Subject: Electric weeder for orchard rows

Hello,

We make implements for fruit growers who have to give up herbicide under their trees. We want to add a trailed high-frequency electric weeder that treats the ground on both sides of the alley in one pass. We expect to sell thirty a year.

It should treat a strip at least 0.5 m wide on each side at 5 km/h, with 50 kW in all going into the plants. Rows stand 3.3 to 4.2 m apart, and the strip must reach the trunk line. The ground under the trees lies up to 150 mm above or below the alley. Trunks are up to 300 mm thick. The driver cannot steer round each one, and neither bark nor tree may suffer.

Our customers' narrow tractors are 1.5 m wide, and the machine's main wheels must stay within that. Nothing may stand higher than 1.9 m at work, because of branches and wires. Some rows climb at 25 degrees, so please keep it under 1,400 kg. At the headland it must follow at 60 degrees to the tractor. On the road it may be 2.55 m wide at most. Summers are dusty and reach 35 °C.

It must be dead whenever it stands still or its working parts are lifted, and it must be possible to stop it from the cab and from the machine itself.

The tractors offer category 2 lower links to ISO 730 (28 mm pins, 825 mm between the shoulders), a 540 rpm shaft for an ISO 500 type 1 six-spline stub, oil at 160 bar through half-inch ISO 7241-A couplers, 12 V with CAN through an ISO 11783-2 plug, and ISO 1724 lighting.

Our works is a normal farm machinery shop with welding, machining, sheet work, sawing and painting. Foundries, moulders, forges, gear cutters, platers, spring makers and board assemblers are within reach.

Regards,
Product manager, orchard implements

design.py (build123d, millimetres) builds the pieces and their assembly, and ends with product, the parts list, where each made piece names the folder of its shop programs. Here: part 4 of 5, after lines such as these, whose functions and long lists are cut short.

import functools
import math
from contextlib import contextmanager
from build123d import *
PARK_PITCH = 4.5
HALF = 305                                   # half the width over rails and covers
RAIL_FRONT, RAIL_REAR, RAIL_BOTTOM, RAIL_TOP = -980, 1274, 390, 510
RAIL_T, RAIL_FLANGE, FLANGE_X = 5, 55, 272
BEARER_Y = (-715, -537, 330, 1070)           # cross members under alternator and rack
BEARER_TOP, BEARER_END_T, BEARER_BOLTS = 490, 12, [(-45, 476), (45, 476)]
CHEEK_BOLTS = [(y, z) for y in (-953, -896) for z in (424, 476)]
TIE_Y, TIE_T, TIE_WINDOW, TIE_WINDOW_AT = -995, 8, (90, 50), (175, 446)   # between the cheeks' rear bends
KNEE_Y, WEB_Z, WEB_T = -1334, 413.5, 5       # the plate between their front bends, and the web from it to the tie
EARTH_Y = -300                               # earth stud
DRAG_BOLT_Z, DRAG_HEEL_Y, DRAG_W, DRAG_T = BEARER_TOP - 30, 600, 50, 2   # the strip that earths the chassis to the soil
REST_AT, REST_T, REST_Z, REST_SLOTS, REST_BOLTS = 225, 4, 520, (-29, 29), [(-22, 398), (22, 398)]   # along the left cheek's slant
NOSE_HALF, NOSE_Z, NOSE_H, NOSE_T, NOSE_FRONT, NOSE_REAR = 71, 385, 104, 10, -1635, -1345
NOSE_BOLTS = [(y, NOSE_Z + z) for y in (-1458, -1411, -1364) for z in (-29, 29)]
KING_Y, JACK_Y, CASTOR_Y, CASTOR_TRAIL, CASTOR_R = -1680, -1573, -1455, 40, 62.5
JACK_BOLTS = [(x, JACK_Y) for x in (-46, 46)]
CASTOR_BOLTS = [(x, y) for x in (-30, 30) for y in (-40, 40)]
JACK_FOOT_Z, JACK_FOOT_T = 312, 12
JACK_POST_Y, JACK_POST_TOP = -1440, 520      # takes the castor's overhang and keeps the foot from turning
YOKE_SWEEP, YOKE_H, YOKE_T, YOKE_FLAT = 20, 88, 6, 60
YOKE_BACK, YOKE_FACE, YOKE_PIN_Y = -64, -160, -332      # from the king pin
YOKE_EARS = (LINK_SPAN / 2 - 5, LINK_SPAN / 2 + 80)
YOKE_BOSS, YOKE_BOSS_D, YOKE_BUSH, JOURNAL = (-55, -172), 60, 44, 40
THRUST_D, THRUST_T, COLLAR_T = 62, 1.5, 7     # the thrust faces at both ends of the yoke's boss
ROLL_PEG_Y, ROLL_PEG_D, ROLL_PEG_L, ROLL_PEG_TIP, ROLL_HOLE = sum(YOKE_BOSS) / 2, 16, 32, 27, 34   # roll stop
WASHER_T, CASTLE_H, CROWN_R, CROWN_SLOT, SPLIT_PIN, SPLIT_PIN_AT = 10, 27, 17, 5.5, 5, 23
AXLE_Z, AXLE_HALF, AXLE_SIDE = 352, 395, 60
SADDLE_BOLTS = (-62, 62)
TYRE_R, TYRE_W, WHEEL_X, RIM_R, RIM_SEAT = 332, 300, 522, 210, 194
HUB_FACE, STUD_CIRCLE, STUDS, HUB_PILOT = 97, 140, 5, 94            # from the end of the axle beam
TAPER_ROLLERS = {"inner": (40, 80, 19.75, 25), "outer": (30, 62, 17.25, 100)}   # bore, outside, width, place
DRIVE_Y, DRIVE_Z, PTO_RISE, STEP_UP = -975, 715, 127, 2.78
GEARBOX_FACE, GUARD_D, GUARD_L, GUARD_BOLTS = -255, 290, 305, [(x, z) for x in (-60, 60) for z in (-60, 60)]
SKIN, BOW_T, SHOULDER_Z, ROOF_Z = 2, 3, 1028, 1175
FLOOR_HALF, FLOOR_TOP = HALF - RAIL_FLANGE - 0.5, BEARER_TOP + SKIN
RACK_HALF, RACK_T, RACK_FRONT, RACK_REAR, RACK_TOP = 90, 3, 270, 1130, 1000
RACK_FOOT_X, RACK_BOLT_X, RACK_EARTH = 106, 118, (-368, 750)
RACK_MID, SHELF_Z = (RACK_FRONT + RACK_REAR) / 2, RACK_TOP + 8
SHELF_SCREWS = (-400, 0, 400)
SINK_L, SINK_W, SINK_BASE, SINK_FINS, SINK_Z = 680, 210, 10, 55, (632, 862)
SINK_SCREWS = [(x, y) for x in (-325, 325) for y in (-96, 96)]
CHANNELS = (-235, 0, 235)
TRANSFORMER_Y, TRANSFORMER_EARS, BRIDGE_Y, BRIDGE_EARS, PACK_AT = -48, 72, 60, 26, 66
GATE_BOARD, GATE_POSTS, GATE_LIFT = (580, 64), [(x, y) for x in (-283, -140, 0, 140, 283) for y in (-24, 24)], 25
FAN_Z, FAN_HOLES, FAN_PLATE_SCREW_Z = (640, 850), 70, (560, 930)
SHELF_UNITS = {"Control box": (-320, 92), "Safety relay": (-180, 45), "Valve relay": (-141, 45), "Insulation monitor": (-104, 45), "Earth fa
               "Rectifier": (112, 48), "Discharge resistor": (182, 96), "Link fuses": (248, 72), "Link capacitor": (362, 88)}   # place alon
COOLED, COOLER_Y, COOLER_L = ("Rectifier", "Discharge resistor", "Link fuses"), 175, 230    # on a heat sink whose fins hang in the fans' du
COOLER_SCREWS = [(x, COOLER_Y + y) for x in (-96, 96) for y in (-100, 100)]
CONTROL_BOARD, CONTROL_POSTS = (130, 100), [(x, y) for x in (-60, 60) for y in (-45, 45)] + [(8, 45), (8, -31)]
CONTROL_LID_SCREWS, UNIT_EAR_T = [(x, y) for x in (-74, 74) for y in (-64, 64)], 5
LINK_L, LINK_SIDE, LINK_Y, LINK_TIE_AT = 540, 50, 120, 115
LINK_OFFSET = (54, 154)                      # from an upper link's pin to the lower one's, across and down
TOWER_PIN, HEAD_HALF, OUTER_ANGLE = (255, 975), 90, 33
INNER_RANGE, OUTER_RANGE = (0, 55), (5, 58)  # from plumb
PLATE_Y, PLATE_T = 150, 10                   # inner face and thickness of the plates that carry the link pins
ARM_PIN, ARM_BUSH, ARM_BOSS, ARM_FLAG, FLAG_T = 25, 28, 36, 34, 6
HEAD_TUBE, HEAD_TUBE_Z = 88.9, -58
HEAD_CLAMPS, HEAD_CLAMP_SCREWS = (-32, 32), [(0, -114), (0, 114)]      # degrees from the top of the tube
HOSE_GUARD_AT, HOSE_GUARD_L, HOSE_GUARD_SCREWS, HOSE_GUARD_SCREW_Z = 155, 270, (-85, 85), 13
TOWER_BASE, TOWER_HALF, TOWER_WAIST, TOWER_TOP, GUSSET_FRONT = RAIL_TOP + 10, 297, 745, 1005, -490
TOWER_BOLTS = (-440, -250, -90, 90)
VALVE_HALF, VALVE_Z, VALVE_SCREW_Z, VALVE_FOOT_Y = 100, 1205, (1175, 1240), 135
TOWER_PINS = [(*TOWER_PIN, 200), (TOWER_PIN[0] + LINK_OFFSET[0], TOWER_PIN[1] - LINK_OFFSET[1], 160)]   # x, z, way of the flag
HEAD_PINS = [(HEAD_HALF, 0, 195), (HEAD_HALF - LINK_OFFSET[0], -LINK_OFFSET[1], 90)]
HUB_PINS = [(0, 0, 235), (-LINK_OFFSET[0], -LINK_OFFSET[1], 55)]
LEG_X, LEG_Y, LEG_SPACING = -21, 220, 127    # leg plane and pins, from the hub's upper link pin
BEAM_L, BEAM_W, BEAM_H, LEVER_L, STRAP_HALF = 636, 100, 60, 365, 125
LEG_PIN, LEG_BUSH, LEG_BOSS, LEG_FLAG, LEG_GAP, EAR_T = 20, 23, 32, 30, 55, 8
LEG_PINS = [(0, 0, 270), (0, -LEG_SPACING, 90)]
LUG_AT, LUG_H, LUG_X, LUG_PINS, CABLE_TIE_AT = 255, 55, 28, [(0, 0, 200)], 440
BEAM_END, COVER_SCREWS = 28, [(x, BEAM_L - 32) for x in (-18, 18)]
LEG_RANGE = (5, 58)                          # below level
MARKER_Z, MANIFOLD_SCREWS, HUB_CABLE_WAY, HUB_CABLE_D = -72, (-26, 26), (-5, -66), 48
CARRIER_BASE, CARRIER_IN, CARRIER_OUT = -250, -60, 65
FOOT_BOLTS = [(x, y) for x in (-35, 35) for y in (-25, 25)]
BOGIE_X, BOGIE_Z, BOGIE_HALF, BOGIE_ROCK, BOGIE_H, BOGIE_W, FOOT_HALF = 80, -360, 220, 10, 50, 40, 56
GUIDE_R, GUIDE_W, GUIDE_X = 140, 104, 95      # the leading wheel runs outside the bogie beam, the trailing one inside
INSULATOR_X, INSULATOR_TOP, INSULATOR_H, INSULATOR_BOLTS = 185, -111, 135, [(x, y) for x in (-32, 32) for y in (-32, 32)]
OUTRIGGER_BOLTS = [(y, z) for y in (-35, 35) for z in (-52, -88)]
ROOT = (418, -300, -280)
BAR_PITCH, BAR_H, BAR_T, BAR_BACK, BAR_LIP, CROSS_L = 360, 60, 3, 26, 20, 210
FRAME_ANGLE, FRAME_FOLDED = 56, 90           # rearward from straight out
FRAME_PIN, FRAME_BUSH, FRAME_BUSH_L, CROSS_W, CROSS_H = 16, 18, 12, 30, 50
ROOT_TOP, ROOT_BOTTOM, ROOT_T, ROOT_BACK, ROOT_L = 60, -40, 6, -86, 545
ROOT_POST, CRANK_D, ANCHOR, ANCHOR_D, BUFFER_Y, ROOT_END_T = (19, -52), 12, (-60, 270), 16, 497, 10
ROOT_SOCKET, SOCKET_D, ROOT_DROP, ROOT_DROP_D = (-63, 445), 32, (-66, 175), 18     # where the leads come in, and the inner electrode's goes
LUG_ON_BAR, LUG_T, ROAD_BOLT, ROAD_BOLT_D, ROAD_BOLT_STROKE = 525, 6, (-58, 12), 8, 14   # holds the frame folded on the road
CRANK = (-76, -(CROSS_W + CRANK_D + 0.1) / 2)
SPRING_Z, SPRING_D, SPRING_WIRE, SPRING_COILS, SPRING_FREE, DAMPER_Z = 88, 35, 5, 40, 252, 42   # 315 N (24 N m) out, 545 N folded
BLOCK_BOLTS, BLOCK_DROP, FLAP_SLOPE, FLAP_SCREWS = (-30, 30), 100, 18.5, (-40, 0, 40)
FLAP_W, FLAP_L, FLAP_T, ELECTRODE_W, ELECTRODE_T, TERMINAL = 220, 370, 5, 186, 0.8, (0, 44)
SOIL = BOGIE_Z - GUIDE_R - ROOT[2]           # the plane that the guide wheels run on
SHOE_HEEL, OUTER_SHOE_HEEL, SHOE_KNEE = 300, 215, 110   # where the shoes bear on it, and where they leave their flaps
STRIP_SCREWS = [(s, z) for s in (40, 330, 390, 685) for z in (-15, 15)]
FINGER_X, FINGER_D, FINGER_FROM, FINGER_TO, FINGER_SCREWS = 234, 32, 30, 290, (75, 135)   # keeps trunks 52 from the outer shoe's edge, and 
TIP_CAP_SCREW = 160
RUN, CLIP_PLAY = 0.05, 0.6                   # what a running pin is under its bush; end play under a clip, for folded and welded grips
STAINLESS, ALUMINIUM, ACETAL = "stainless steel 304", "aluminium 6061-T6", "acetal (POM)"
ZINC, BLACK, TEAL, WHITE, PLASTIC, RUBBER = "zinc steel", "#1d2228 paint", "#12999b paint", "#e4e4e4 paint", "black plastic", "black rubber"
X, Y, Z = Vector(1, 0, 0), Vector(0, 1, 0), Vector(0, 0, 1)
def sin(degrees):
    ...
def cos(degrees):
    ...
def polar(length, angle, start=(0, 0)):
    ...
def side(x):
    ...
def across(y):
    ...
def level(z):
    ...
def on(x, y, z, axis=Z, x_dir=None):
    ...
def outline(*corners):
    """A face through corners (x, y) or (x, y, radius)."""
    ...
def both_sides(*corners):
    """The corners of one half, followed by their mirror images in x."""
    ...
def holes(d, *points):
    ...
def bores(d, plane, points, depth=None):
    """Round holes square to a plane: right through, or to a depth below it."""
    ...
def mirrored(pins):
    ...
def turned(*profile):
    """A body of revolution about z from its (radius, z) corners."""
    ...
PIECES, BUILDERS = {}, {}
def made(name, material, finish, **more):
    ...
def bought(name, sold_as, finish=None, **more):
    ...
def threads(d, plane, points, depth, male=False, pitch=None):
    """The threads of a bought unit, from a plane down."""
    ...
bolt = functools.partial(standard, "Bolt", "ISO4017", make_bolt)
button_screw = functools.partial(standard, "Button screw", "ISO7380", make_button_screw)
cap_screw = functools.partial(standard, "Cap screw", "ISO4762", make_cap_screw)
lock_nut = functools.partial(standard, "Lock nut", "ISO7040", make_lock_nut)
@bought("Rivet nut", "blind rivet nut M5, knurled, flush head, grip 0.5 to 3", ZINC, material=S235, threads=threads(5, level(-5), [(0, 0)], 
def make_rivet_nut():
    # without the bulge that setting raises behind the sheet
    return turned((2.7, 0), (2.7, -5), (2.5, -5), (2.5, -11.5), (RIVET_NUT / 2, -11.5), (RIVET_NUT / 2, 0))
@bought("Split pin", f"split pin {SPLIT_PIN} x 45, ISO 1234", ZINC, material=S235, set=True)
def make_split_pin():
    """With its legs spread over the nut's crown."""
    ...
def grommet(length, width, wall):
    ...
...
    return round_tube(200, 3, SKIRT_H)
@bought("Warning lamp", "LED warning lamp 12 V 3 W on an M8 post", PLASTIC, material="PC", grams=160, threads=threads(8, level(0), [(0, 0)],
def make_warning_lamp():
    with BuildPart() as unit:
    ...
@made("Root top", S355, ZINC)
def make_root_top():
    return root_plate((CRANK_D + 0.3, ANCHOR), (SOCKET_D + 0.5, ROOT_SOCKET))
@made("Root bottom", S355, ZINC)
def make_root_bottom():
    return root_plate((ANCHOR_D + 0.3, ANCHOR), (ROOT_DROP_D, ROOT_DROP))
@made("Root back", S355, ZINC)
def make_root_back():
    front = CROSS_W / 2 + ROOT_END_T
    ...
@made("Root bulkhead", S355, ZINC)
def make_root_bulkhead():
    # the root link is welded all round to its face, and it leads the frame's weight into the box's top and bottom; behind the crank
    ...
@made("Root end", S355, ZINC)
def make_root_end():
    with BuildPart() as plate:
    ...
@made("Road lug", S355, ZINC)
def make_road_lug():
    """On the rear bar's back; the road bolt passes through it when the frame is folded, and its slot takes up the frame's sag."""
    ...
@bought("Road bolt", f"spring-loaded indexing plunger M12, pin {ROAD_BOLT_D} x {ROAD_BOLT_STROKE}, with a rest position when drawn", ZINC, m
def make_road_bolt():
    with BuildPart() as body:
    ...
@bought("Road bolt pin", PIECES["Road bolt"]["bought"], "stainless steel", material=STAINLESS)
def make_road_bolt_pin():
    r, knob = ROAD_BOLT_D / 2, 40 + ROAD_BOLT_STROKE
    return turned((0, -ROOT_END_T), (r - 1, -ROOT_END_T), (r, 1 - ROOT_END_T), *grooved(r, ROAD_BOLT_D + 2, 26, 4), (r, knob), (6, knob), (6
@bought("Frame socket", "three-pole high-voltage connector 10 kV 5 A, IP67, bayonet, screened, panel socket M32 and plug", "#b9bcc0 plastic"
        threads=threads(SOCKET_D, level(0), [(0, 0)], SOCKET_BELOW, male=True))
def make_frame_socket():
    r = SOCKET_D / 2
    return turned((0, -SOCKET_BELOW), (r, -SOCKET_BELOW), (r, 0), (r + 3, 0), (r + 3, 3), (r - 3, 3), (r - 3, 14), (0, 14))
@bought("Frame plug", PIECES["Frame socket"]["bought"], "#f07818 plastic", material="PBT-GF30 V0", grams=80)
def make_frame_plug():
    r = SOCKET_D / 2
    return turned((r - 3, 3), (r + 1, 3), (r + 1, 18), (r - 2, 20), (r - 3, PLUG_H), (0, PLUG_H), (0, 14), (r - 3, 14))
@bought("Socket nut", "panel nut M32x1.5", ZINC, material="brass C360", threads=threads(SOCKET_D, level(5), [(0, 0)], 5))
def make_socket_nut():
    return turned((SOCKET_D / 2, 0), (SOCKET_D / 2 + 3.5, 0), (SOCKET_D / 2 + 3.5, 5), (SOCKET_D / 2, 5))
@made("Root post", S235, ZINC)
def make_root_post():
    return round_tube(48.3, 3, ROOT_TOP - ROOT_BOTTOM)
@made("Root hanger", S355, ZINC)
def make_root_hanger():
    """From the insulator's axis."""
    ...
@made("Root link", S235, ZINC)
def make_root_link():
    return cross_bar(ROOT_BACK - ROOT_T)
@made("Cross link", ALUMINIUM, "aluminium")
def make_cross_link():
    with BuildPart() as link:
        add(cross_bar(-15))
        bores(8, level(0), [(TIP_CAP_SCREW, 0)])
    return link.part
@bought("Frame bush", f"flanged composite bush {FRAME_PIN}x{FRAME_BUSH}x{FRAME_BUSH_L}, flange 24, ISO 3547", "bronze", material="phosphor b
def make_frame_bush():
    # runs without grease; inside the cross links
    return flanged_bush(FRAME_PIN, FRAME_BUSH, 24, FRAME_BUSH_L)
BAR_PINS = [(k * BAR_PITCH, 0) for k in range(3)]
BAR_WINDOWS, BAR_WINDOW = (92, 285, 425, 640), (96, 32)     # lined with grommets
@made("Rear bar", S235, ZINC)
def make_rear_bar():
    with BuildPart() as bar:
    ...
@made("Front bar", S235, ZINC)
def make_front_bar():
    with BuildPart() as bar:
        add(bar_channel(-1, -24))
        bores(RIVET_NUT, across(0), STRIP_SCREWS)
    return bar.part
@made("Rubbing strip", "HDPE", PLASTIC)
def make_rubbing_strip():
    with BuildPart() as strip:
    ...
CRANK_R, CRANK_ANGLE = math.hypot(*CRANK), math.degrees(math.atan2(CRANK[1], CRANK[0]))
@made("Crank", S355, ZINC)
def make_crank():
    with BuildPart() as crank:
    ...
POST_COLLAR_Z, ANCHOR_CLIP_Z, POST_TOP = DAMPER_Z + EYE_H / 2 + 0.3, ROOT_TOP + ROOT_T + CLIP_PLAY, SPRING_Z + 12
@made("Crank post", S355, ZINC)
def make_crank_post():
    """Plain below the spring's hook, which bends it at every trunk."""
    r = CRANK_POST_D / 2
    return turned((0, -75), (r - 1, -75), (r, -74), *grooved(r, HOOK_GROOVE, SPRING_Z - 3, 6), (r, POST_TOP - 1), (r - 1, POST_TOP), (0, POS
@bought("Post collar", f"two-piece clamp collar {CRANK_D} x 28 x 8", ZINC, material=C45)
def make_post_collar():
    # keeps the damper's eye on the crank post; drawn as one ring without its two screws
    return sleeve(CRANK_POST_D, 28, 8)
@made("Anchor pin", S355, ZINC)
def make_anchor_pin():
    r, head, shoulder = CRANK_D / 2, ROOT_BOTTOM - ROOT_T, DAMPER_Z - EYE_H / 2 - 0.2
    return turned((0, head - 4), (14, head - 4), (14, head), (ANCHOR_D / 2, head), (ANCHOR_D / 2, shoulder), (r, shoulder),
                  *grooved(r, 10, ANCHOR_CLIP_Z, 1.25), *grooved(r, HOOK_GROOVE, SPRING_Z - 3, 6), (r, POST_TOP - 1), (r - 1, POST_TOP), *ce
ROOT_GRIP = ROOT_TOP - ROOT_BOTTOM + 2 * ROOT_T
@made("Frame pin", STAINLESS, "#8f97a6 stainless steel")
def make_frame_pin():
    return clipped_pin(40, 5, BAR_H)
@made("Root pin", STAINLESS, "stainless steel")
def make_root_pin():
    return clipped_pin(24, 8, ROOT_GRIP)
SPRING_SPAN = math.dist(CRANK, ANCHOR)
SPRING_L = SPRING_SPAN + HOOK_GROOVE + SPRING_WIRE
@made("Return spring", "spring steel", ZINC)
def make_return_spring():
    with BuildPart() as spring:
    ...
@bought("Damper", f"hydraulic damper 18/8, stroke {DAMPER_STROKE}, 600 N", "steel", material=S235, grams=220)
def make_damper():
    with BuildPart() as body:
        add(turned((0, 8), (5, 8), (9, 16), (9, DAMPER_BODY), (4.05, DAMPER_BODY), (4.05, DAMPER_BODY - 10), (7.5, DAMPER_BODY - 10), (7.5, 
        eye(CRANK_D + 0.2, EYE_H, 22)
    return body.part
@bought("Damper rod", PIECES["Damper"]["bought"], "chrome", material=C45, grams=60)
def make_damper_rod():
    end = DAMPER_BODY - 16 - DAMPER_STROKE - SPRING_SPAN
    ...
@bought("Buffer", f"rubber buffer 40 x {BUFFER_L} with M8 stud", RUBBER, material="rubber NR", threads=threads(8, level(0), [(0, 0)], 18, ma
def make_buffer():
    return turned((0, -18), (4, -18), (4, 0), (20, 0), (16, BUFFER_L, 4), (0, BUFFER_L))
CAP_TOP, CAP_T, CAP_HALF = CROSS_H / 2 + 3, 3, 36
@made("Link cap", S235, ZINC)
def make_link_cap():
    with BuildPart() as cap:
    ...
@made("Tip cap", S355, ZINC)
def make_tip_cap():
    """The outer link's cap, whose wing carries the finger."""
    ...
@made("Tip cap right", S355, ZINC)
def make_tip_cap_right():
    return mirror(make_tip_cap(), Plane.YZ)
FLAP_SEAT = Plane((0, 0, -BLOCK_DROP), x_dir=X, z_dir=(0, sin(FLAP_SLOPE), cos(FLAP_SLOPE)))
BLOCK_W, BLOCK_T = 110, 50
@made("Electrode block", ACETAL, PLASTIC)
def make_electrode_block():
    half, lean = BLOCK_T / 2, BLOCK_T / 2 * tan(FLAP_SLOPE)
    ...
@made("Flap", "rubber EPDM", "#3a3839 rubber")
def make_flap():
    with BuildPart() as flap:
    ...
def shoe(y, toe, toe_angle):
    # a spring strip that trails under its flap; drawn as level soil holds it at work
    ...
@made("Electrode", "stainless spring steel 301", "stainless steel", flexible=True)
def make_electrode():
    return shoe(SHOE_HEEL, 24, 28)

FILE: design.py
@made("Outer electrode", "stainless spring steel 301", "stainless steel", flexible=True)
def make_outer_electrode():
    """Shorter, so that it has passed a trunk before the finger lets go."""
    return shoe(OUTER_SHOE_HEEL, 35, 40)


@made("Electrode clamp", STAINLESS, "stainless steel")
def make_electrode_clamp():
    with BuildPart() as clamp:
        with BuildSketch():
            add(outline(*both_sides((BLOCK_W / 2, -20, 6), (BLOCK_W / 2, TERMINAL[1] + 14, 6))))
            holes(6.6, *[(x, 0) for x in FLAP_SCREWS], TERMINAL)
        extrude(amount=2, both=True)
    return clamp.part


TERMINAL_H = 26


@bought("Electrode terminal", "crimp terminal with M6 stud and 10 kV boot", RUBBER, material="brass C360", grams=30, threads=threads(6, level(0), [(0, 0)], 14, male=True))
def make_electrode_terminal():
    return turned((0, -14), (3, -14), (3, 0), (8, 0), (8, TERMINAL_H - 8), (6, TERMINAL_H), (0, TERMINAL_H))


@made("Finger", ACETAL, PLASTIC)
def make_finger():
    r, length = FINGER_D / 2, FINGER_TO - FINGER_FROM
    with BuildPart() as finger:
        add(turned((0, 0), (r - 5, 0), (r, 18), (r, length - 4), (r - 4, length), (0, length)))
        bores(6, on(0, r, 0, Y, X), [(0, FINGER_FROM - y) for y in FINGER_SCREWS], 25)
    return finger.part


# ---------------------------------------------------------------- putting it together
PARKED = Pos(0, 0, TYRE_R) * Rot(PARK_PITCH, 0, 0) * Pos(0, 0, -AXLE_Z)
HERE = Location()
places, bodies, joins, steps = {}, {"chassis": []}, [], [[]]
joints, stops, loops, couples, springs, drives, wheels, tools, cables, links = [], [], [], [], [], [], [], [], [], {}


@functools.cache
def even_axis(piece):
    """The axis along which a piece is its own mirror image."""
    return min(range(3), key=lambda k: abs(tuple(BUILDERS[piece]().center(CenterOf.MASS))[k]))


def copies(piece):
    return [place * BUILDERS[piece]() for place in places[piece]]


# Screws in tapped holes and rivet nuts go in with medium threadlocker; through bolts have lock nuts, castle nuts split pins.
def join(kind, first, *others):
    joins.extend([first, other, kind] for other in others)


class Link:
    """Coordinates that move with one body, laid out for the left side; hand = -1 mirrors them to the right."""

    def __init__(self, body, place=HERE, hand=1):
        self.body, self.place, self.hand = body, place, hand

    def at(self, place=HERE, body=None):
        return Link(body or self.body, self.place * Location(place), self.hand)

    def point(self, x=0, y=0, z=0):
        p = (self.place * Pos(x, y, z)).position
        return (PARKED * Pos(self.hand * p.X, p.Y, p.Z)).position

    def way(self, way):
        return (self.point(*way) - self.point()).normalized()

    def add(self, piece, place=HERE):
        own = self.at(place)
        axes = [own.way(axis) for axis in (X, Y, Z)]
        if self.hand < 0:
            piece, flip = (f"{piece} right", 0) if f"{piece} right" in PIECES else (piece, even_axis(piece))
            axes[flip] = -axes[flip]
        places.setdefault(piece, []).append(Location(Plane(own.point(), x_dir=axes[0], z_dir=axes[2])))
        copy = f"{piece}-{len(places[piece])}"
        bodies.setdefault(self.body, []).append(copy)
        return copy

    def step(self, names, way, travel, then=(), **more):
        """Copies come in from way; then lists the further moves by which they would leave."""
        path = [self.way(way) * travel, *(self.point(*move) - self.point() for move in then)]
        steps[-1].append({"put": list(names), **({"path": path} if then else {"from": self.way(way), "travel": travel}), **more})

    def put(self, piece, *spots, way=None, travel=200, then=()):
        """One step of assembly; without a way, the copies come down their own z."""
        spots = spots or [HERE]
        names = [self.add(piece, spot) for spot in spots]
        self.step(names, Plane(Location(spots[0])).z_dir if way is None else way, travel, then)
        return names if len(names) > 1 else names[0]

    def screw(self, piece, plane, points=((0, 0),), travel=40, then=()):
        return self.put(piece, *[Location(plane) * Pos(*p[:2]) for p in points], travel=travel, then=then)

    def through_bolts(self, d, length, plane, points, grip, *nut_path, bolt_path=()):
        self.screw(bolt(d, length), plane, points, length + 5, bolt_path)
        self.put(lock_nut(d), *[Location(plane) * Pos(*p[:2], -grip) * Rot(180, 0, 0) for p in points], travel=length - grip + 3, then=nut_path)

    def rivet_nuts(self, sheet, plane, points, travel=15):
        nuts = self.screw("Rivet nut", plane, points, travel)
        join("crimp", sheet, *(nuts if len(points) > 1 else [nuts]))

    def castle_nut(self, plane, washer="Thrust washer"):
        """With its washer, which bears on plane, and its split pin."""
        seat = self.at(plane)
        seat.put(washer, travel=50)
        nut = seat.put("Castle nut", level(WASHER_T), travel=50)
        join("stake", seat.put("Split pin", on(0, 0, WASHER_T + SPLIT_PIN_AT, Y, X), travel=50), nut)

    def spot(self, x=0, y=0, z=0, way=None):
        """A point of a cable's run."""
        return self.body, self.point(x, y, z), way and self.way(Vector(way))

    @contextmanager
    def group(self, name, way, travel=400):
        """What is built aside, and then brought in as one."""
        name = f"{name} {sum(map(len, places.values()))}"
        steps.append([])
        yield
        built = steps.pop()
        steps[-1].append({"group": name, "steps": built})
        self.step([f"@{name}"], way, travel)

    def joint(self, kind, name, parent, axis, **more):
        sense = self.hand if kind == "hinge" else 1
        joints.append(dict(name=name, type=kind, on=parent.body, moves=self.body, at=self.point(), axis=self.way(axis) * sense, **more))

    def hinge(self, parent, axis, name=None, **more):
        self.joint("hinge", name or self.body, parent, axis, **more)

    def pinned(self, other, axis, *at):
        loops.append(dict(between=[self.body, other.body], at=self.point(*at), axis=self.way(axis)))

    def stop(self, at, *between):
        stops.append(dict(joint=self.body, at=at, between=between))


def flagged(link, pin, plane, at, flag="Arm pin flag", reach=ARM_FLAG, screw=(8, 16), travel=340):
    """A pin with its welded flag and keeper screw, from the face that plane lies on."""
    seat = link.at(Location(plane) * Pos(*at[:2]) * Rot(0, 0, at[2]))
    with seat.group("pin", Z, travel):
        join("weld", seat.put(pin), seat.put(flag, level(FLAG_T / 2), travel=20))
    seat.screw(bolt(*screw), level(FLAG_T), [(reach, 0)], 22)


def leg_pin(link, plane, at, pin="Leg pin"):
    flagged(link, pin, plane, at, "Leg pin flag", LEG_FLAG, (6, 14), 140)


def bushes(link, boss, bush, plane, reach):
    """Two bushes pressed into the ends of a boss that lies about plane's z."""
    for end in (Rot(0, 0, 0), Rot(180, 0, 0)):
        join("press", boss, link.put(bush, Location(plane) * end * Pos(0, 0, reach), travel=60))


def strut(name, piece, base, start, tip, end, axis, way, travel=300, then=()):
    """A cylinder or damper from start on one link to end on another, both in base's coordinates."""
    along = (end - start).normalized()
    barrel, rod = base.at(on(*start, along, axis), f"{name} barrel"), base.at(on(*end, along, axis), f"{name} rod")
    pair = [barrel.add(piece), rod.add(f"{piece} rod")]
    base.step(pair, way, travel, then)
    barrel.hinge(base, X)
    rod.joint("slide", f"{name} stroke", barrel, Z)
    rod.pinned(tip, X)
    links[name] = barrel
    return pair


def road_lock(seat, name, **more):
    """A spring bolt that locks an arm's links or a leg on the road; drawn in its rest position."""
    plunger = seat.at(body=name)
    pair = [seat.add("Lock bolt"), plunger.add("Lock bolt pin")]
    seat.step(pair, Z, 30)
    plunger.joint("slide", name, seat, -Z, range=[0, ROAD_BOLT_STROKE], holds_by=pair, **more)
    for at in (0, ROAD_BOLT_STROKE):
        plunger.stop(at, *pair)


def build_chassis(frame, sides):
    frame.put("Rail", way=X)
    for y in BEARER_Y:
        with frame.group("bearer", -X):
            bearer = frame.put("Bearer", Pos(0, y, BEARER_TOP))
            for half in sides:
                join("weld", bearer, half.put("Bearer end", Pos(0, y) * Location(side(HALF - RAIL_T - BEARER_END_T / 2))))
        frame.screw(bolt(12, 20), side(HALF), [(y + u, z) for u, z in BEARER_BOLTS])
    sides[1].put("Rail", way=X)
    sides[1].screw(bolt(12, 20), side(HALF), [(y + u, z) for y in BEARER_Y for u, z in BEARER_BOLTS])
    frame.through_bolts(8, 20, on(FLANGE_X, EARTH_Y, RAIL_BOTTOM, -Z), [(0, 0)], RAIL_T, X * -100)
    frame.put("Earth strip", way=Y, travel=40)
    frame.through_bolts(8, 20, on(0, DRAG_Y + DRAG_T, DRAG_BOLT_Z, Y), [(0, 0)], DRAG_T + 4, Z * -60)
    with frame.group("drawbar", -Y):
        web = frame.put("Drawbar web", level(WEB_Z))
        ends = [frame.put("Drawbar tie", across(TIE_Y), way=Y), frame.put("Drawbar knee", across(KNEE_Y))]
        cheeks = [half.put("Drawbar cheek", way=X) for half in sides]
        join("weld", web, *ends, *cheeks)
        for end in ends:
            join("weld", end, *cheeks)
        frame.screw(grommet(*TIE_WINDOW, TIE_T), across(TIE_Y), both_sides(TIE_WINDOW_AT))
    for half in sides:
        half.through_bolts(12, 30, side(HALF), CHEEK_BOLTS, 2 * RAIL_T, X * -100)
    with frame.group("nose", -Y):
        bottom = frame.put("Nose plate", level(NOSE_Z - NOSE_H / 2 - 5))
        walls = [half.put("Nose side", side(NOSE_HALF - NOSE_T / 2), way=Z) for half in sides]
        guide = frame.put("Jack guide", on(0, JACK_POST_Y, NOSE_Z))
        join("weld", bottom, *walls, guide)
        join("weld", frame.put("Nose plate", level(NOSE_Z + NOSE_H / 2 + 5)), *walls, guide)
        bushes(frame, guide, "Yoke bush", on(0, JACK_POST_Y, NOSE_Z), NOSE_H / 2 - 21)
    for half in sides:
        half.screw(bolt(10, 16), side(NOSE_HALF + RAIL_T), NOSE_BOLTS)
    rest = links["coupler rest"] = frame.at(Location(CHEEK_SLANT) * Pos(REST_AT, 0))
    rest.put("Coupler rest", level(REST_T / 2), travel=40)
    rest.through_bolts(8, 20, level(REST_T), REST_BOLTS, REST_T + RAIL_T, Y * -100)


def build_jack(frame):
    seat = frame.at(Pos(0, JACK_Y, NOSE_Z + NOSE_H / 2 + 10))
    ram, foot = seat.at(body="jack"), frame.at(body="jack")
    pair = [seat.add("Jack"), ram.add("Jack ram")]
    seat.step(pair, Z, 200)
    seat.screw(bolt(8, 16), level(6), [(x, 0) for x, _ in JACK_BOLTS], 22)
    ram.joint("slide", "jack", frame, -Z, range=[0, 100])
    ram.stop(0, *pair)
    ram.stop(100, *pair)
    # 160 bar on a 50 bore, relief 175; the brake is its lock valve
    drives.append(dict(joint="jack", by=pair, rated=31000, peak=34000, speed=40, brake=True))
    with foot.group("jack foot", -Z, 230):
        join("weld", foot.put("Jack foot", level(JACK_FOOT_Z - JACK_FOOT_T / 2)), foot.put("Jack post", Pos(0, JACK_POST_Y, CASTOR_TOP), travel=30))
    foot.screw(bolt(16, 30), on(0, JACK_Y, CASTOR_TOP, -Z))
    castor = foot.at(Pos(0, CASTOR_Y, CASTOR_TOP))
    fork, wheel = castor.at(body="castor swivel"), castor.at(on(0, CASTOR_TRAIL, -CASTOR_DROP, X), "castor wheel")
    unit = [castor.add("Castor plate"), fork.add("Castor fork"), wheel.add("Castor wheel")]
    castor.step(unit, -Z, 100)
    for x, y in CASTOR_BOLTS:
        castor.screw(bolt(8, 16), on(0, 0, -5, -Z, X), [(x, y)], 17, then=[Y * -2 * y])
    fork.hinge(foot, Z, holds_by="load")
    wheel.hinge(fork, Z)
    wheels.append([wheel.body, unit[2]])


def yaw_limit():
    """Where the yoke's back meets the corner of the nose."""
    corner = Vector(NOSE_HALF, NOSE_FRONT - KING_Y)
    behind = YOKE_FLAT * sin(YOKE_SWEEP) + YOKE_BACK * cos(YOKE_SWEEP)
    return math.degrees(math.acos(behind / corner.length) + math.atan2(corner.Y, corner.X)) - 90 + YOKE_SWEEP


def build_hitch(frame):
    knuckle = frame.at(Pos(0, KING_Y, NOSE_Z), "hitch yaw")
    with knuckle.group("knuckle", -Y):
        boss = knuckle.put("Knuckle")
        join("weld", boss, knuckle.put("Hitch spindle", across(0)))
        bushes(knuckle, boss, "Link bush", level(0), KNUCKLE_H / 2)
    flagged(frame, "King pin", level(NOSE_Z + NOSE_H / 2 + 10), (0, KING_Y, 90), travel=150)
    knuckle.put("Thrust ring", across(YOKE_BOSS[0] + THRUST_T / 2))
    yoke = knuckle.at(body="hitch roll")
    halves, pins = [yoke, Link(yoke.body, yoke.place, -1)], []
    with yoke.group("yoke", -Y):
        bottom = yoke.put("Yoke plate", level(-(YOKE_H + YOKE_T) / 2))
        webs = [yoke.put("Yoke rear web"), yoke.put("Yoke front web")]
        ears = [half.put(name, side(x), way=Z) for half in halves for name, x in zip(("Yoke inner ear", "Yoke outer ear"), YOKE_EARS)]
        boss = yoke.put("Yoke boss", across(sum(YOKE_BOSS) / 2))
        top = yoke.put("Yoke plate", level((YOKE_H + YOKE_T) / 2))
        join("weld", boss, *webs)
        join("weld", bottom, *webs, *ears)
        join("weld", top, *webs, *ears)
        bushes(yoke, boss, "Yoke bush", across(sum(YOKE_BOSS) / 2), (YOKE_BOSS[0] - YOKE_BOSS[1]) / 2 - 20)
    peg = knuckle.put("Roll peg", on(0, ROLL_PEG_Y, ROLL_PEG_TIP - ROLL_PEG_L), travel=70)
    join("press", "Hitch spindle-1", peg)
    knuckle.put("Thrust ring", across(THRUST_T / 2 - SPINDLE_NECK), travel=60)
    knuckle.castle_nut(across(-SPINDLE_NECK), "Hitch washer")
    for half, word in zip(halves, ("left", "right")):
        half.put("Link ball", on(YOKE_EARS[0] + 28, YOKE_PIN_Y, 0, X), way=-Y)
        pin = half.at(on(YOKE_EARS[1] + 5, YOKE_PIN_Y, 0, X, -Y), f"{word} link pin")
        join("clamp", pin.put("Lower link pin"), pin.put("Linch pin", on(0, 0, -LINK_PIN_GRIP - 7.5, X), travel=70))
        pins.append(pin)
    yaw = round(yaw_limit(), 1)
    roll = round(math.degrees(math.asin(ROLL_HOLE / 2 / math.hypot(ROLL_PEG_D / 2, ROLL_PEG_TIP)) - math.atan2(ROLL_PEG_D / 2, ROLL_PEG_TIP)), 1)
    knuckle.hinge(frame, Z, range=[-yaw, yaw], holds_by="load")
    yoke.hinge(knuckle, Y, range=[-roll, roll], holds_by="load")
    for pin in pins:
        pin.hinge(yoke, Z)
    for s, wall in ((1, "Nose side-1"), (-1, "Nose side-2")):
        knuckle.stop(s * yaw, top, wall)
        yoke.stop(s * roll, boss, peg)


def build_axle(frame, sides):
    saddle_z = (RAIL_BOTTOM + AXLE_Z + AXLE_SIDE / 2) / 2
    ends = [frame.at(on(s * AXLE_HALF, 0, AXLE_Z, X * s, Y * s)) for s in (1, -1)]
    with frame.group("axle", -Z):
        beam = frame.put("Axle beam", on(0, 0, AXLE_Z, X, Y))
        stubs = [end.put("Stub axle") for end in ends]
        join("weld", beam, *stubs, *[half.put("Axle saddle", Pos(FLANGE_X, 0, saddle_z)) for half in sides])
    for half, end, name in zip(sides, ends, ("left wheel", "right wheel")):
        under = AXLE_Z + AXLE_SIDE / 2
        half.through_bolts(12, 30, on(FLANGE_X, 0, under, -Z, X), [(0, y) for y in SADDLE_BOLTS], RAIL_BOTTOM + RAIL_T - under, X * -150)
        wheel = end.at(body=name)
        inner, (_, _, width, at) = level(TAPER_ROLLERS["inner"][3]), TAPER_ROLLERS["outer"]
        outer = on(0, 0, at + width, -Z)
        with wheel.group("hub", Z, 200):
            hub = wheel.put("Wheel hub")
            cups = [wheel.add("Inner cup", inner), wheel.add("Outer cup", outer)]
            cones = [end.add("Inner cone", inner), end.add("Outer cone", outer)]
            wheel.step([cups[0], cones[0]], -Z, 60)
            wheel.step([cups[1], cones[1]], Z, 60)
            join("press", hub, *cups, wheel.put("Hub seal", level(13), way=-Z, travel=30))
        end.castle_nut(level(at + width))
        join("press", hub, wheel.put("Hub cap", level(135), travel=60))
        pair = [wheel.add(piece, level(WHEEL_X - AXLE_HALF)) for piece in ("Rim", "Tyre")]
        wheel.step(pair, Z, 350)
        nuts = wheel.screw("Wheel nut", level(HUB_FACE + DISC_T), STUD_PLACES)
        for k, (nut, place) in enumerate(zip(nuts, STUD_PLACES)):
            join("press", nut, wheel.put("Nut indicator", Pos(*place, HUB_FACE + DISC_T + 5) * Rot(0, 0, 60 * round(6 * k / STUDS)), travel=30))
        wheel.hinge(frame, Z * half.hand)
        wheels.append([name, pair[1]])


def build_drive(frame):
    flange = frame.at(Pos(0, DRIVE_Y, DRIVE_Z))
    rotor, pto = flange.at(body="rotor"), flange.at(Pos(0, 0, PTO_RISE), "pto")
    flange.step([flange.add("Alternator"), rotor.add("Alternator rotor")], Z, 400)
    frame.screw(bolt(12, 25), on(0, 0, BEARER_TOP - 4, -Z, -X), [(x, y + DRIVE_Y) for x, y in ALTERNATOR_FEET], 80)
    flange.step([flange.add("Gearbox"), pto.add("PTO shaft"), rotor.add("Gearbox pinion")], -Y, 100)
    join("press", "Alternator rotor-1", "Gearbox pinion-1")
    for x, z in SAE_BOLTS:
        flange.screw(bolt(10, 30), across(-12), [(x, z)], 34, [Vector(x, 0, z) * 0.1, Y * -150] if z < 0 else [Vector(x, 0, z)])
    guard = flange.at(Pos(0, GEARBOX_FACE, PTO_RISE))
    guard.put("PTO guard", way=-Y, travel=120)
    guard.screw(bolt(8, 16), across(-4), GUARD_BOLTS)
    pto.hinge(frame, Y)
    rotor.hinge(frame, Y)
    couples.append(dict(follows="rotor", drive="pto", ratio=-STEP_UP, between=["Gearbox pinion-1", "PTO shaft-1"], unit=True))


def build_tower(frame, sides):
    with frame.group("tower", Z, 700):
        plates = [frame.put("Tower plate", across(-PLATE_Y - PLATE_T / 2))]
        feet = [half.put("Tower foot", level((RAIL_TOP + TOWER_BASE) / 2), way=-Z) for half in sides]
        plates.append(frame.put("Tower plate", across(PLATE_Y + PLATE_T / 2), way=Z))
        for half, foot in zip(sides, feet):
            wall = half.put("Tower side", side(TOWER_HALF + 3))
            join("weld", foot, wall, *plates)
            join("weld", wall, *plates)
        join("weld", frame.put("Tower top", level(TOWER_TOP + 4)), *plates)
    for half in sides:
        half.through_bolts(10, 30, level(TOWER_BASE), [(FLANGE_X, y) for y in TOWER_BOLTS], TOWER_BASE - RAIL_TOP + RAIL_T, X * -45, Z * -200)
    ends = [frame.at(Rot(0, 0, turn)) for turn in (0, 180)]
    with frame.group("valves", Z, 100):
        frame.put("Valve block", level(VALVE_Z))
        for end in ends:
            end.put("Valve bracket", way=Y)
            end.screw(bolt(8, 16), on(0, VALVE_HALF + 4, 0, Y, -X), [(0, z) for z in VALVE_SCREW_Z])
    for end in ends:
        end.screw(bolt(8, 12), level(TOWER_TOP + 12), VALVE_FEET)

def link_pair(arm, name, start, end, guarded, way):
    """Two tubes and their tie, welded, from start to end in the arm's (x, z); the tie lies near start."""
    along = Vector(end[0] - start[0], 0, end[1] - start[1]).normalized()
    pair = arm.at(on(start[0], 0, start[1], along.cross(Y) * (guarded or 1), along), name)
    with arm.group("links", way):
        tie = pair.put("Link tie", on(LINK_TIE_AT, 0, 0, Y, X))
        seats, tubes = [], {}
        for s in (1, -1):
            eyes = [on(x, s * LINK_Y, 0, Y * s) for x in (0, LINK_L)]
            tube = tubes[s] = pair.put("Link tube", Pos(0, s * LINK_Y), way=Y * s)
            bosses = pair.put("Link boss", *eyes, travel=70)
            join("weld", tube, tie, *bosses)
            seats += zip(bosses, eyes)
        for boss, place in seats:
            join("press", boss, pair.put("Link bush", Location(place) * Pos(0, 0, LINK_BOSS_L / 2), travel=70))
        for s in (1, -1) if guarded else ():
            guard = pair.at(Pos(HOSE_GUARD_AT, s * LINK_Y) * Rot(0, 0, 90 - 90 * s))
            screws = [(x, HOSE_GUARD_SCREW_Z) for x in HOSE_GUARD_SCREWS]
            guard.rivet_nuts(tubes[s], across(-LINK_SIDE / 2), screws)
            guard.put("Hose guard", travel=60)
            guard.screw(bolt(5, 16), across(-LINK_SIDE / 2 - SKIN), screws, 20)
    links[name] = pair
    return pair


def build_arm(half, word):
    (dx, dz), lean = LINK_OFFSET, Vector(sin(OUTER_ANGLE), 0, -cos(OUTER_ANGLE))
    tower_upper, tower_lower = (pin[:2] for pin in TOWER_PINS)
    head_x, head_z = TOWER_PIN[0] + HEAD_HALF, TOWER_PIN[1] + LINK_L
    head = half.at(Pos(head_x, 0, head_z), f"{word} head")
    hub_at = Vector(HEAD_HALF, 0, 0) + lean * LINK_L
    hub = head.at(Pos(hub_at), f"{word} hub")
    front, rear = across(-PLATE_OUT), on(0, PLATE_OUT, 0, Y, -X)

    upper = link_pair(half, f"{word} inner upper link", (head_x - HEAD_HALF, head_z), tower_upper, -1, Z)
    inner = strut(f"{word} lift cylinder", "Arm cylinder", half, Vector(tower_upper[0], 0, tower_upper[1]), head, Vector(tower_lower[0], 0, head_z - dz), Y, X)
    flagged(half, "Arm pin", rear, mirrored(TOWER_PINS)[2])
    lower = link_pair(half, f"{word} inner lower link", tower_lower, (tower_lower[0], head_z - dz), 0, X)
    flagged(half, "Arm pin", rear, mirrored(TOWER_PINS)[3])
    with head.group("head", Z):
        tube = head.put("Head tube", on(0, 0, HEAD_TUBE_Z, -Y, X))
        join("weld", tube, *[head.put("Head plate", across(s * (PLATE_Y + PLATE_T / 2)), way=Y * s) for s in (1, -1)])
        for angle in HEAD_CLAMPS:
            clamp = head.at(Pos(0, 0, HEAD_TUBE_Z) * Rot(0, angle, 0) * Pos(0, 0, HEAD_TUBE / 2))
            clamp.put("Head clamp")
            clamp.screw(button_screw(5, 8), level(SKIN), HEAD_CLAMP_SCREWS)
    flagged(head, "Arm pin", front, mirrored(HEAD_PINS)[2])
    flagged(head, "Arm pin", front, mirrored(HEAD_PINS)[3])
    upper.at(Pos(LINK_L, 0)).hinge(half, -Y, f"{word} arm", range=list(INNER_RANGE))
    lower.hinge(half, Y)
    head.at(Pos(-HEAD_HALF, 0)).hinge(upper, Y)
    lower.pinned(head, Y, LINK_L)

    lower_start, lower_end = (HEAD_HALF - dx, -dz), (hub_at.X - dx, hub_at.Z - dz)
    lower = link_pair(head, f"{word} outer lower link", lower_end, lower_start, 0, lean)
    outer = strut(f"{word} reach cylinder", "Reach cylinder", head, Vector(lower_start[0], 0, lower_start[1]), hub, hub_at, Y, lean.cross(Y))
    flagged(head, "Arm pin", front, HEAD_PINS[1])
    upper = link_pair(head, f"{word} outer upper link", (HEAD_HALF, 0), (hub_at.X, hub_at.Z), 1, lean.cross(Y))
    flagged(head, "Arm pin", front, HEAD_PINS[0])
    with hub.group("hub", X):
        face = hub.put("Hub face", side(LEG_X + LEG_GAP + EAR_T / 2))
        for s in (1, -1):
            end = hub.put("Hub end", across(s * (PLATE_Y + PLATE_T / 2)), way=-X)
            join("weld", end, face, hub.put("Hub ear", on(LEG_X - LEG_GAP - EAR_T / 2, 0, 0, X * s, Y * s), way=-X))
            hub.screw(grommet(HUB_CABLE_D, HUB_CABLE_D, PLATE_T), across(s * (PLATE_Y + PLATE_T / 2)), [HUB_CABLE_WAY], 20)
    for pin in HUB_PINS:
        flagged(hub, "Arm pin", front, pin)
    block = hub.at(on(LEG_X + LEG_GAP + EAR_T, 0, MARKER_Z, X, Y))
    links[f"{word} manifold"] = block
    block.put("Hub manifold")
    block.screw(cap_screw(6, 50), level(MANIFOLD_H - MANIFOLD_SUNK), [(y, 0) for y in MANIFOLD_SCREWS], 60)
    block.put("Side reflector", level(MANIFOLD_H), travel=30)
    upper.hinge(head, -Y, f"{word} reach", range=[a - OUTER_ANGLE for a in OUTER_RANGE])
    lower.at(Pos(LINK_L, 0)).hinge(head, Y)
    hub.hinge(upper, Y)
    lower.pinned(hub, Y)
    for name, (x, z), more in zip(("arm", "reach"), HEAD_LOCKS, ({}, {"after": {f"{word} reach": OUTER_RANGE[0] - OUTER_ANGLE}})):
        road_lock(head.at(Location(front) * Pos(x, z)), f"{word} {name} lock", **more)
    # 40/22 cylinders at 160 bar (relief 175) pull 14 kN; rated at their shortest levers, 75 and 91 mm, which grow to 163
    # the brakes are load-holding valves
    drives.append(dict(joint=f"{word} arm", by=inner, rated=1050, peak=1140, speed=20, brake=True))
    drives.append(dict(joint=f"{word} reach", by=outer, rated=1280, peak=1400, speed=20, brake=True))
    links[head.body], links[hub.body] = head, hub
    return hub


def leg_angle(s, arm=0, reach=0):
    """How far below level a leg points when its bogie stands on the floor; s = 1 for a rear leg, -1 for a front one."""
    pin_z = TOWER_PIN[1] + LINK_L * (cos(arm) - cos(OUTER_ANGLE + reach)) - LEG_SPACING
    drop = (PARKED * Pos(0, s * LEG_Y, pin_z + BOGIE_Z)).position.Z - GUIDE_R
    return math.degrees(math.asin(drop / BEAM_L)) + s * PARK_PITCH


def pointing(start, end):
    """At start, with y toward end, both in the plane x = 0."""
    return Pos(start) * Rot(math.degrees(math.atan2(end.Z - start.Z, end.Y - start.Y)), 0, 0)


def bushed_bosses(link, boss, stations):
    """Bosses across a link at (x, y); returns each with its place."""
    return [(link.put(boss, on(x, y, 0, X), travel=130), on(x, y, 0, X)) for x, y in stations]


def build_leg(hub, name, s):
    """s = 1 for the rear leg, -1 for the front one, which is the same turned about."""
    angle = leg_angle(s)
    root = hub.at(Pos(LEG_X, s * LEG_Y, 0) * Rot(0, 0, 90 - 90 * s))
    top, low, down = Vector(0, 0, 0), Vector(0, 0, -LEG_SPACING), Vector(0, cos(angle), -sin(angle))
    mid, end = low + down * BEAM_L / 2, low + down * BEAM_L
    spread = math.degrees(math.acos((LEVER_L ** 2 + mid.length ** 2 - STRAP_HALF ** 2) / (2 * LEVER_L * mid.length)))
    tip = mid.normalized().rotate(Axis.X, spread) * LEVER_L
    heel, up = mid * 2 - tip, X.cross(down)
    outer, inner = (on(k * (LEG_GAP + EAR_T), 0, 0, X * k, Y * k) for k in (s, -s))
    reach = LEG_BOSS_L / 2

    beam = root.at(pointing(low, end), f"{name} leg")
    with beam.group("beam", Y):
        tube = beam.put("Leg beam")
        bosses = bushed_bosses(beam, "Leg boss", [(0, y) for y in BEAM_PINS])
        join("weld", tube, *[boss for boss, _ in bosses], *beam.put("Cylinder lug", *[on(x, LUG_AT, LUG_H, X, Y) for x in (-LUG_X, LUG_X)], way=Z))
        for boss, place in bosses:
            bushes(beam, boss, "Leg bush", place, reach)
        beam.rivet_nuts(tube, level(BEAM_H / 2), COVER_SCREWS)
        beam.put("Beam cover")
        beam.screw(button_screw(5, 16), level(BEAM_H / 2 + SKIN), COVER_SCREWS)
    leg_pin(root, outer, LEG_PINS[1])
    carrier = root.at(Pos(end), f"{name} carrier")
    cylinder = strut(f"{name} leg cylinder", "Leg cylinder", root, top, beam, low + down * LUG_AT + up * LUG_H, -X, up)
    leg_pin(beam, on(-LUG_X - EAR_T / 2, LUG_AT, LUG_H, -X, -Y), mirrored(LUG_PINS)[1], "Bogie pin")
    tie = beam.add("Cable tie", across(CABLE_TIE_AT))
    steps[-1].append({"put": [tie], "in_place": "tied"})
    join("tie", tie, tube)
    lever = root.at(pointing(top, tip), f"{name} lever")
    with lever.group("lever", Z):
        plate = lever.put("Lever")
        boss = lever.put("Leg boss", on(0, LEVER_L, 0, X), way=Y)
        stubs = [(k, on(k * (LEG_BOSS_L - SHORT_BOSS_L) / 2, 0, 0, X * k)) for k in (1, -1)]
        short = [lever.put("Lever boss", place, way=-Y) for _, place in stubs]
        join("weld", plate, boss, *short)
        bushes(lever, boss, "Leg bush", on(0, LEVER_L, 0, X), reach)
        for stub, (_, place) in zip(short, stubs):
            join("press", stub, lever.put("Leg bush", Location(place) * Pos(0, 0, SHORT_BOSS_L / 2), travel=40))
    leg_pin(root, outer, LEG_PINS[0])
    rod = root.at(pointing(heel, end + low), f"{name} rod")
    strap = root.at(on(*mid, X, (tip - mid).normalized()), f"{name} strap")
    strap.put("Strap pin", HERE, Pos(STRAP_HALF, 0), travel=130)
    strap.put("Strap", level(LEG_GAP + 3))
    strap.screw(bolt(10, 25), level(LEG_GAP + 6), [(0, 0), (STRAP_HALF, 0)])
    strap.put("Strap pin", Pos(-STRAP_HALF, 0), way=-Z)
    strap.screw(bolt(10, 25), level(LEG_GAP + 6), [(-STRAP_HALF, 0)])
    with rod.group("rod", -X, 130):
        tube = rod.put("Leg rod")
        bosses = [(rod.put("Rod boss", on(0, y, 0, X), way=Y * k), on(0, y, 0, X)) for y, k in ((0, -1), (LEVER_L, 1))]
        join("weld", tube, *[boss for boss, _ in bosses])
        for boss, place in bosses:
            bushes(rod, boss, "Leg bush", place, reach)
    strap.put("Strap", level(-LEG_GAP - 3), way=-Z)
    strap.screw(bolt(10, 25), on(0, 0, -LEG_GAP - 6, -Z, X), [(k * STRAP_HALF, 0) for k in (-1, 0, 1)])
    with carrier.group("carrier", Y):
        base = carrier.put("Carrier base", level(CARRIER_BASE - 5))
        web = carrier.put("Carrier web", across(CARRIER_OUT - 3), way=Z)
        walls = [carrier.put("Carrier side", side(k * (LEG_GAP + EAR_T / 2)), way=X * k) for k in (1, -1)]
        join("weld", base, web, *walls)
        join("weld", web, *walls)
        join("weld", carrier.put("Carrier brow", on(0, *CARRIER_TUBE, X), way=Z), *walls)
    for pin in LEG_PINS:
        leg_pin(carrier, inner, pin)

    beam.hinge(root, X, range=[round(angle - a, 1) for a in reversed(LEG_RANGE)])
    lever.hinge(root, X)
    strap.hinge(beam, Z)
    lever.pinned(strap, X, 0, LEVER_L)
    carrier.hinge(beam, X)
    rod.hinge(strap, X)
    rod.pinned(carrier, X, 0, LEVER_L)
    road_lock(hub.at(on(LEG_X + LEG_GAP + EAR_T, s * HUB_LOCK[0], HUB_LOCK[1], X, Y)), f"{name} leg lock", after={beam.body: round(angle - LEG_RANGE[0], 1)})
    # a 40/20 cylinder at 160 bar (relief 175) pulls 15 kN; rated at its shortest lever, 64 mm, which grows to 119
    drives.append(dict(joint=beam.body, by=cylinder, rated=950, peak=1040, speed=12, brake=True))
    links[beam.body], links[f"{name} leg root"] = beam, root
    links[carrier.body] = carrier.at(Rot(0, 0, 90 - 90 * s))
    return links[carrier.body]


def build_bogie(carrier, name):
    with carrier.group("foot", -Z, 100):
        plate = carrier.put("Foot plate", level(FOOT_TOP - FOOT_T / 2))
        inner = carrier.put("Foot cheek", side(BOGIE_X - BOGIE_GAP - EAR_T / 2), way=-Z)
        gussets = [carrier.put("Foot gusset", across(k * (FOOT_HALF - 3)), way=-Z) for k in (1, -1)]
        join("weld", plate, inner, *gussets)
        for cheek in (inner, carrier.put("Foot outer cheek", side(BOGIE_X + BOGIE_GAP + EAR_T / 2))):
            join("weld", cheek, *gussets)
    carrier.screw(bolt(10, 20), on(0, 0, FOOT_TOP - FOOT_T, -Z, X), FOOT_BOLTS, 120)
    bogie = carrier.at(Pos(BOGIE_X, 0, BOGIE_Z) * Rot(-PARK_PITCH, 0, 0), f"{name} bogie")
    with bogie.group("bogie", -Z, 100):
        beam = bogie.put("Bogie beam")
        boss = bogie.put("Bogie boss", side(0), travel=60)
        join("weld", beam, boss, *[bogie.put("Guide axle", on(0, k * BOGIE_HALF, 0, X * -k), travel=80) for k in (-1, 1)])
        bushes(bogie, boss, "Leg bush", side(0), BOGIE_BOSS_L / 2)
    leg_pin(carrier, on(BOGIE_X - BOGIE_GAP - EAR_T, 0, 0, -X, -Y), BOGIE_PINS[0], "Bogie pin")
    bogie.hinge(carrier, X, range=[PARK_PITCH - BOGIE_ROCK, PARK_PITCH + BOGIE_ROCK], holds_by="load", after={f"{name} leg": 15})
    bogie.stop(PARK_PITCH + BOGIE_ROCK, beam, gussets[0])
    bogie.stop(PARK_PITCH - BOGIE_ROCK, beam, gussets[1])
    for k, word in ((-1, "leading"), (1, "trailing")):
        axle = bogie.at(on(-k * GUIDE_X, k * BOGIE_HALF, 0, X * -k))
        wheel = axle.at(body=f"{name} {word} wheel")
        pair = [wheel.add("Guide wheel"), axle.add("Guide wheel sleeve")]
        axle.step(pair, Z, 160)
        axle.put("Guide washer", level(GUIDE_HUB - 50), travel=50)
        axle.put(lock_nut(20), level(GUIDE_HUB - 50 + GUIDE_WASHER_T), travel=50)
        wheel.hinge(bogie, Z * -k)
        wheels.append([wheel.body, pair[0]])


def build_outrigger(carrier):
    post = carrier.at(Pos(INSULATOR_X, 0, INSULATOR_TOP))
    with carrier.group("outrigger", X, 150):
        disc = post.put("Outrigger disc", level(5))
        flange = carrier.put("Outrigger flange", side(OUTRIGGER_X - 6), way=-X)
        join("weld", disc, flange)
        for k in (1, -1):
            join("weld", carrier.put("Outrigger rib", across(k * 51), way=Z), disc, flange)
    carrier.screw(bolt(8, 20), side(OUTRIGGER_X), OUTRIGGER_BOLTS)
    post.put("Insulator", way=-Z)
    post.screw(bolt(10, 25), level(10), INSULATOR_BOLTS, 80)
    join("glue", disc, post.put("Insulator skirt", level(-SKIRT_H / 2), way=-Z))
    post.put("Warning lamp", level(10), travel=60)


def hang_electrode(link, cap, cap_way, electrode):
    block = link.at(Pos(CROSS_L / 2, 0))
    block.put(cap, travel=4, then=[cap_way * 200])
    seat = block.at(FLAP_SEAT)
    with block.group("electrode", -Z, 60):
        block.put("Electrode block")
        seat.put("Flap", level(-FLAP_T / 2), way=-Z, travel=40)
        shoe = seat.put(electrode, level(-FLAP_T), way=-Z, travel=40)
        seat.put("Electrode clamp", level(-FLAP_T - ELECTRODE_T - 2), way=-Z, travel=40)
        seat.screw(button_screw(6, 25), on(0, 0, -FLAP_T - ELECTRODE_T - 4, -Z, X), [(x, 0) for x in FLAP_SCREWS])
        seat.screw("Electrode terminal", level(-FLAP_T), [TERMINAL], 25)
        seat.put(lock_nut(6), on(*TERMINAL, -FLAP_T - ELECTRODE_T - 4, -Z), travel=20)
    block.screw(button_screw(8, 70), level(CAP_TOP), [(x, 0) for x in BLOCK_BOLTS], 90)
    return shoe


def frame_pin(bar, at, way, piece="Frame pin", top=BAR_H / 2, grip=BAR_H):
    bar.put(piece, Pos(*at, top), travel=grip + 20)
    bar.put("Pin clip", Pos(*at, top - grip - CLIP_PLAY - 1.3) * Rot(0, 0, way + 180), way=Vector(*polar(1, way)), travel=30)


def build_frame(carrier, name):
    root = carrier.at(Pos(*ROOT))
    rear = root.at(Rot(0, 0, FRAME_ANGLE), f"{name} swing")
    front = root.at(Pos(CROSS_L, 0) * Rot(0, 0, FRAME_ANGLE), f"{name} front bar")
    cross = [root] + [root.at(Pos(*polar(k * BAR_PITCH, FRAME_ANGLE)), f"{name} cross link {k}") for k in (1, 2)]
    middle, under = (ROOT_TOP + ROOT_BOTTOM) / 2, INSULATOR_TOP - INSULATOR_H

    with carrier.group("frame", X, 500):
        back = root.put("Root back", side(ROOT_BACK - ROOT_T / 2))
        wall = root.put("Root bulkhead", across((CROSS_W + ROOT_END_T) / 2))
        stub = root.put("Root link", way=-Y)
        join("weld", wall, stub)
        join("weld", back, wall, carrier.put("Root hanger", Pos(INSULATOR_X, 0, under - 5), way=-X))
        plates = [root.put("Root bottom", level(ROOT_BOTTOM - ROOT_T / 2), way=-Z)]
        uprights = [back, wall, root.put("Root post", Pos(*ROOT_POST, middle)), root.put("Root end", across(ROOT_L - ROOT_END_T / 2), way=Z)]
        plates.append(root.put("Root top", level(ROOT_TOP + ROOT_T / 2)))
        for plate in plates:
            join("weld", plate, *uprights)
        for k in (1, -1):                                 # in from the side after plating, and drawn home by a bolt through the plates' holes
            join("press", stub, root.put("Frame bush", on(0, 0, k * CROSS_H / 2, Z * k), travel=FRAME_BUSH_L, then=[X * 100]))
        bushes(root, stub, "Frame bush", Pos(CROSS_L, 0), CROSS_H / 2)
        with root.group("rear bar", Vector(*polar(1, 20)), 160):
            bar = rear.put("Rear bar")
            cranks = [root.at(body=rear.body).put("Crank", Pos(0, 0, k * (BAR_H / 2 + 3)) * Rot(0, 0, CRANK_ANGLE), way=Z * k) for k in (1, -1)]
            join("weld", bar, *cranks, rear.put("Road lug", side(LUG_ON_BAR), way=Y))
            rear.screw(grommet(*BAR_WINDOW, BAR_T), across(BAR_BACK - BAR_T / 2), [(x, 0) for x in BAR_WINDOWS], 15)
        frame_pin(root, (0, 0), 270, "Root pin", ROOT_TOP + ROOT_T, ROOT_GRIP)
        crank = root.at(Pos(*CRANK), rear.body)
        buffer = root.put("Buffer", on(ROOT_BACK, BUFFER_Y, 0, X), travel=30)
        root.put(lock_nut(8), on(ROOT_BACK - ROOT_T, BUFFER_Y, 0, -X), travel=20)
        root.screw(grommet(ROOT_DROP_D, ROOT_DROP_D, ROOT_T), on(0, 0, ROOT_BOTTOM - ROOT_T / 2, -Z, -X), [(-ROOT_DROP[0], ROOT_DROP[1])])
        socket = root.at(Pos(*ROOT_SOCKET, ROOT_TOP + ROOT_T))
        socket.step([socket.add("Frame socket"), socket.add("Frame plug")], Z, 40)
        socket.put("Socket nut", on(0, 0, -ROOT_T, -Z), travel=20, then=[X * 60])
        catch = root.at(on(ROAD_BOLT[0], ROOT_L, ROAD_BOLT[1], Y, X))
        plunger = catch.at(body=f"{name} road bolt")
        road_bolt = [catch.add("Road bolt"), plunger.add("Road bolt pin")]
        catch.step(road_bolt, Z, 30)
        strut(f"{name} damper", "Damper", root, Vector(*ANCHOR, DAMPER_Z), rear, Vector(*CRANK, DAMPER_Z), Z, Z, 5, [Y * -300])
        post = crank.put("Crank post")
        join("press", post, *cranks)
        join("clamp", crank.put("Post collar", level(POST_COLLAR_Z + 4), travel=60), post)
        root.put("Anchor pin", Pos(*ANCHOR), way=-Z)
        root.put("Post clip", Pos(*ANCHOR, ANCHOR_CLIP_Z), way=-X, travel=30)
        along = (Vector(*ANCHOR) - Vector(*CRANK)).normalized()
        hook = Vector(*CRANK, SPRING_Z) - along * (SPRING_L - SPRING_SPAN) / 2
        spring = root.put("Return spring", on(*hook, along, Z.cross(along)), way=Z, travel=40)
        springs.append({"copy": spring, "from": [rear.body, root.point(*hook)], "to": [root.body, root.point(*(hook + along * SPRING_L))]})
        for link, at in zip(cross[1:], BAR_PINS[1:]):
            with link.group("cross link", X, 80):
                rung = link.put("Cross link")
                for x in (0, CROSS_L):
                    bushes(link, rung, "Frame bush", Pos(x, 0), CROSS_H / 2)
            frame_pin(rear, at, 90)
        shoes = [hang_electrode(*fit) for fit in zip(cross, ("Link cap", "Link cap", "Tip cap"), (X, Z, Z), ("Electrode", "Electrode", "Outer electrode"))]
        tip = cross[2]
        tip.screw(button_screw(8, 20), level(CAP_TOP), [(TIP_CAP_SCREW, 0)])
        tip.put("Finger", on(FINGER_X, FINGER_FROM, CAP_TOP - CAP_T - FINGER_D / 2, Y, -X), way=-Z, travel=40)
        tip.screw(button_screw(6, 20), level(CAP_TOP), [(FINGER_X, y) for y in FINGER_SCREWS])
        with front.group("front bar", -Y, 100):
            front.rivet_nuts(front.put("Front bar"), across(-BAR_BACK), STRIP_SCREWS)
            front.put("Rubbing strip", across(-BAR_BACK - 4))
            front.screw(button_screw(5, 20), across(-BAR_BACK - 8), STRIP_SCREWS)
        for at in BAR_PINS:
            frame_pin(front, at, 270)
    carrier.screw(bolt(10, 25), on(INSULATOR_X, 0, under - 10, -Z, X), INSULATOR_BOLTS)

    rear.hinge(root, Z, range=[0, FRAME_FOLDED - FRAME_ANGLE])
    rear.stop(0, post, stub)
    rear.stop(FRAME_FOLDED - FRAME_ANGLE, bar, buffer)
    plunger.joint("slide", plunger.body, root, -Z, range=[0, ROAD_BOLT_STROKE], holds_by=road_bolt, after={rear.body: FRAME_FOLDED - FRAME_ANGLE})
    for at in (0, ROAD_BOLT_STROKE):
        plunger.stop(at, *road_bolt)
    front.hinge(root, Z)
    for link in cross[1:]:
        link.hinge(rear, Z)
        link.pinned(front, Z, CROSS_L)
    tools.append({"on": shoes[2], "at": tip.point(CROSS_L / 2, OUTER_SHOE_HEEL, SOIL), "payload_kg": 0})
    links[f"{name} root"], links[rear.body], links[f"{name} cross"] = root, rear, cross


def build_rack(frame):
    rack = frame.at(Pos(0, RACK_MID))
    walls = [rack.at(Rot(0, 0, turn)) for turn in (0, 180)]
    frame.put("Housing floor", travel=100)
    for wall in walls:
        sheet = wall.put("Rack wall", travel=100)
        wall.rivet_nuts(sheet, side(RACK_HALF), RACK_WALL_NUTS, 70)
        wall.rivet_nuts(sheet, level(RACK_TOP), [(RACK_BOLT_X, y) for y in SHELF_SCREWS])
        wall.through_bolts(8, 20, level(FLOOR_TOP + RACK_T), [(RACK_FOOT_X, y - RACK_MID) for y in BEARER_Y[2:]], RACK_T + SKIN + 4, Z * -60, bolt_path=[X * 100])
        if wall is walls[0]:
            wall.through_bolts(8, 16, on(RACK_HALF - RACK_T, *RACK_EARTH, -X), [(0, 0)], RACK_T)
        for z in SINK_Z:
            sink = wall.at(on(RACK_HALF, 0, z, X, Y))
            with sink.group("converter", Z, 100):
                sink.put("Heat sink")
                sink.screw("Bridge", level(SINK_BASE), [(x, BRIDGE_Y) for x in CHANNELS])
                sink.screw("Bridge capacitor", level(SINK_BASE), [(x + PACK_AT, BRIDGE_Y) for x in CHANNELS])
                sink.screw("Transformer", level(SINK_BASE), [(x, TRANSFORMER_Y) for x in CHANNELS])
                sink.screw(cap_screw(5, 12), level(SINK_BASE + 4), TRANSFORMER_SCREWS + BRIDGE_SCREWS)
                board = sink.at(Pos(0, BRIDGE_Y, SINK_BASE))
                board.screw("Board post", level(0), GATE_POSTS)
                board.put("Gate board", level(GATE_LIFT), travel=30)
                board.screw(cap_screw(3, 8), level(GATE_LIFT + 1.6), GATE_POSTS)
            sink.screw(cap_screw(5, 25), level(SINK_BASE), SINK_SCREWS, 150)
            links["heat sink", 1 if wall is walls[0] else -1, z] = sink.at(level(SINK_BASE))
    with frame.group("fans", Y, 100):
        sheet = frame.put("Fan plate")
        for z in FAN_Z:
            fan = frame.at(on(0, RACK_REAR + 10, z, Y, X))
            fan.rivet_nuts(sheet, level(0), FAN_CORNERS)
            fan.put("Fan")
            fan.screw(cap_screw(5, 50), level(38), FAN_CORNERS, 60)
    walls[1].put("Fan plate", Pos(0, -RACK_MID), way=Y, travel=55, then=[Z * 700])
    for wall in walls:
        wall.screw(button_screw(5, 16), side(RACK_HALF + RACK_T), RACK_WALL_NUTS[-4:], 70)
    shelf = rack.at(level(SHELF_Z))
    shelf.put("Rack shelf", level(-4))
    shelf.screw(cap_screw(5, 20), level(0), [(x, y) for x in (-RACK_BOLT_X, RACK_BOLT_X) for y in SHELF_SCREWS])
    shelf.put("Rectifier sink", Pos(0, COOLER_Y) * Rot(0, 0, 90))
    shelf.screw(cap_screw(5, 16), level(SINK_BASE), COOLER_SCREWS)
    for unit, (y, x) in SHELF_UNITS.items():
        seat = shelf.at(level(SINK_BASE * (unit in COOLED)))
        seat.put(unit, Pos(0, y))
        seat.screw(cap_screw(5, 12), level(UNIT_EAR_T), both_sides((x, y)), 130)
    box = shelf.at(Pos(0, SHELF_UNITS["Control box"][0]))
    box.put("Control board", level(CONTROL_FLOOR), travel=70)
    box.screw(cap_screw(3, 8), level(CONTROL_FLOOR + 1.6), CONTROL_POSTS, 70)
    for end in (1, -1):
        box.screw(grommet(*CONTROL_SLOT, 3), across(70.5 * end), [CONTROL_ENTRY], 10)
    box.put("Control box lid", level(CONTROL_H), travel=20)
    box.screw(cap_screw(4, 12), level(CONTROL_H + 3), CONTROL_LID_SCREWS)
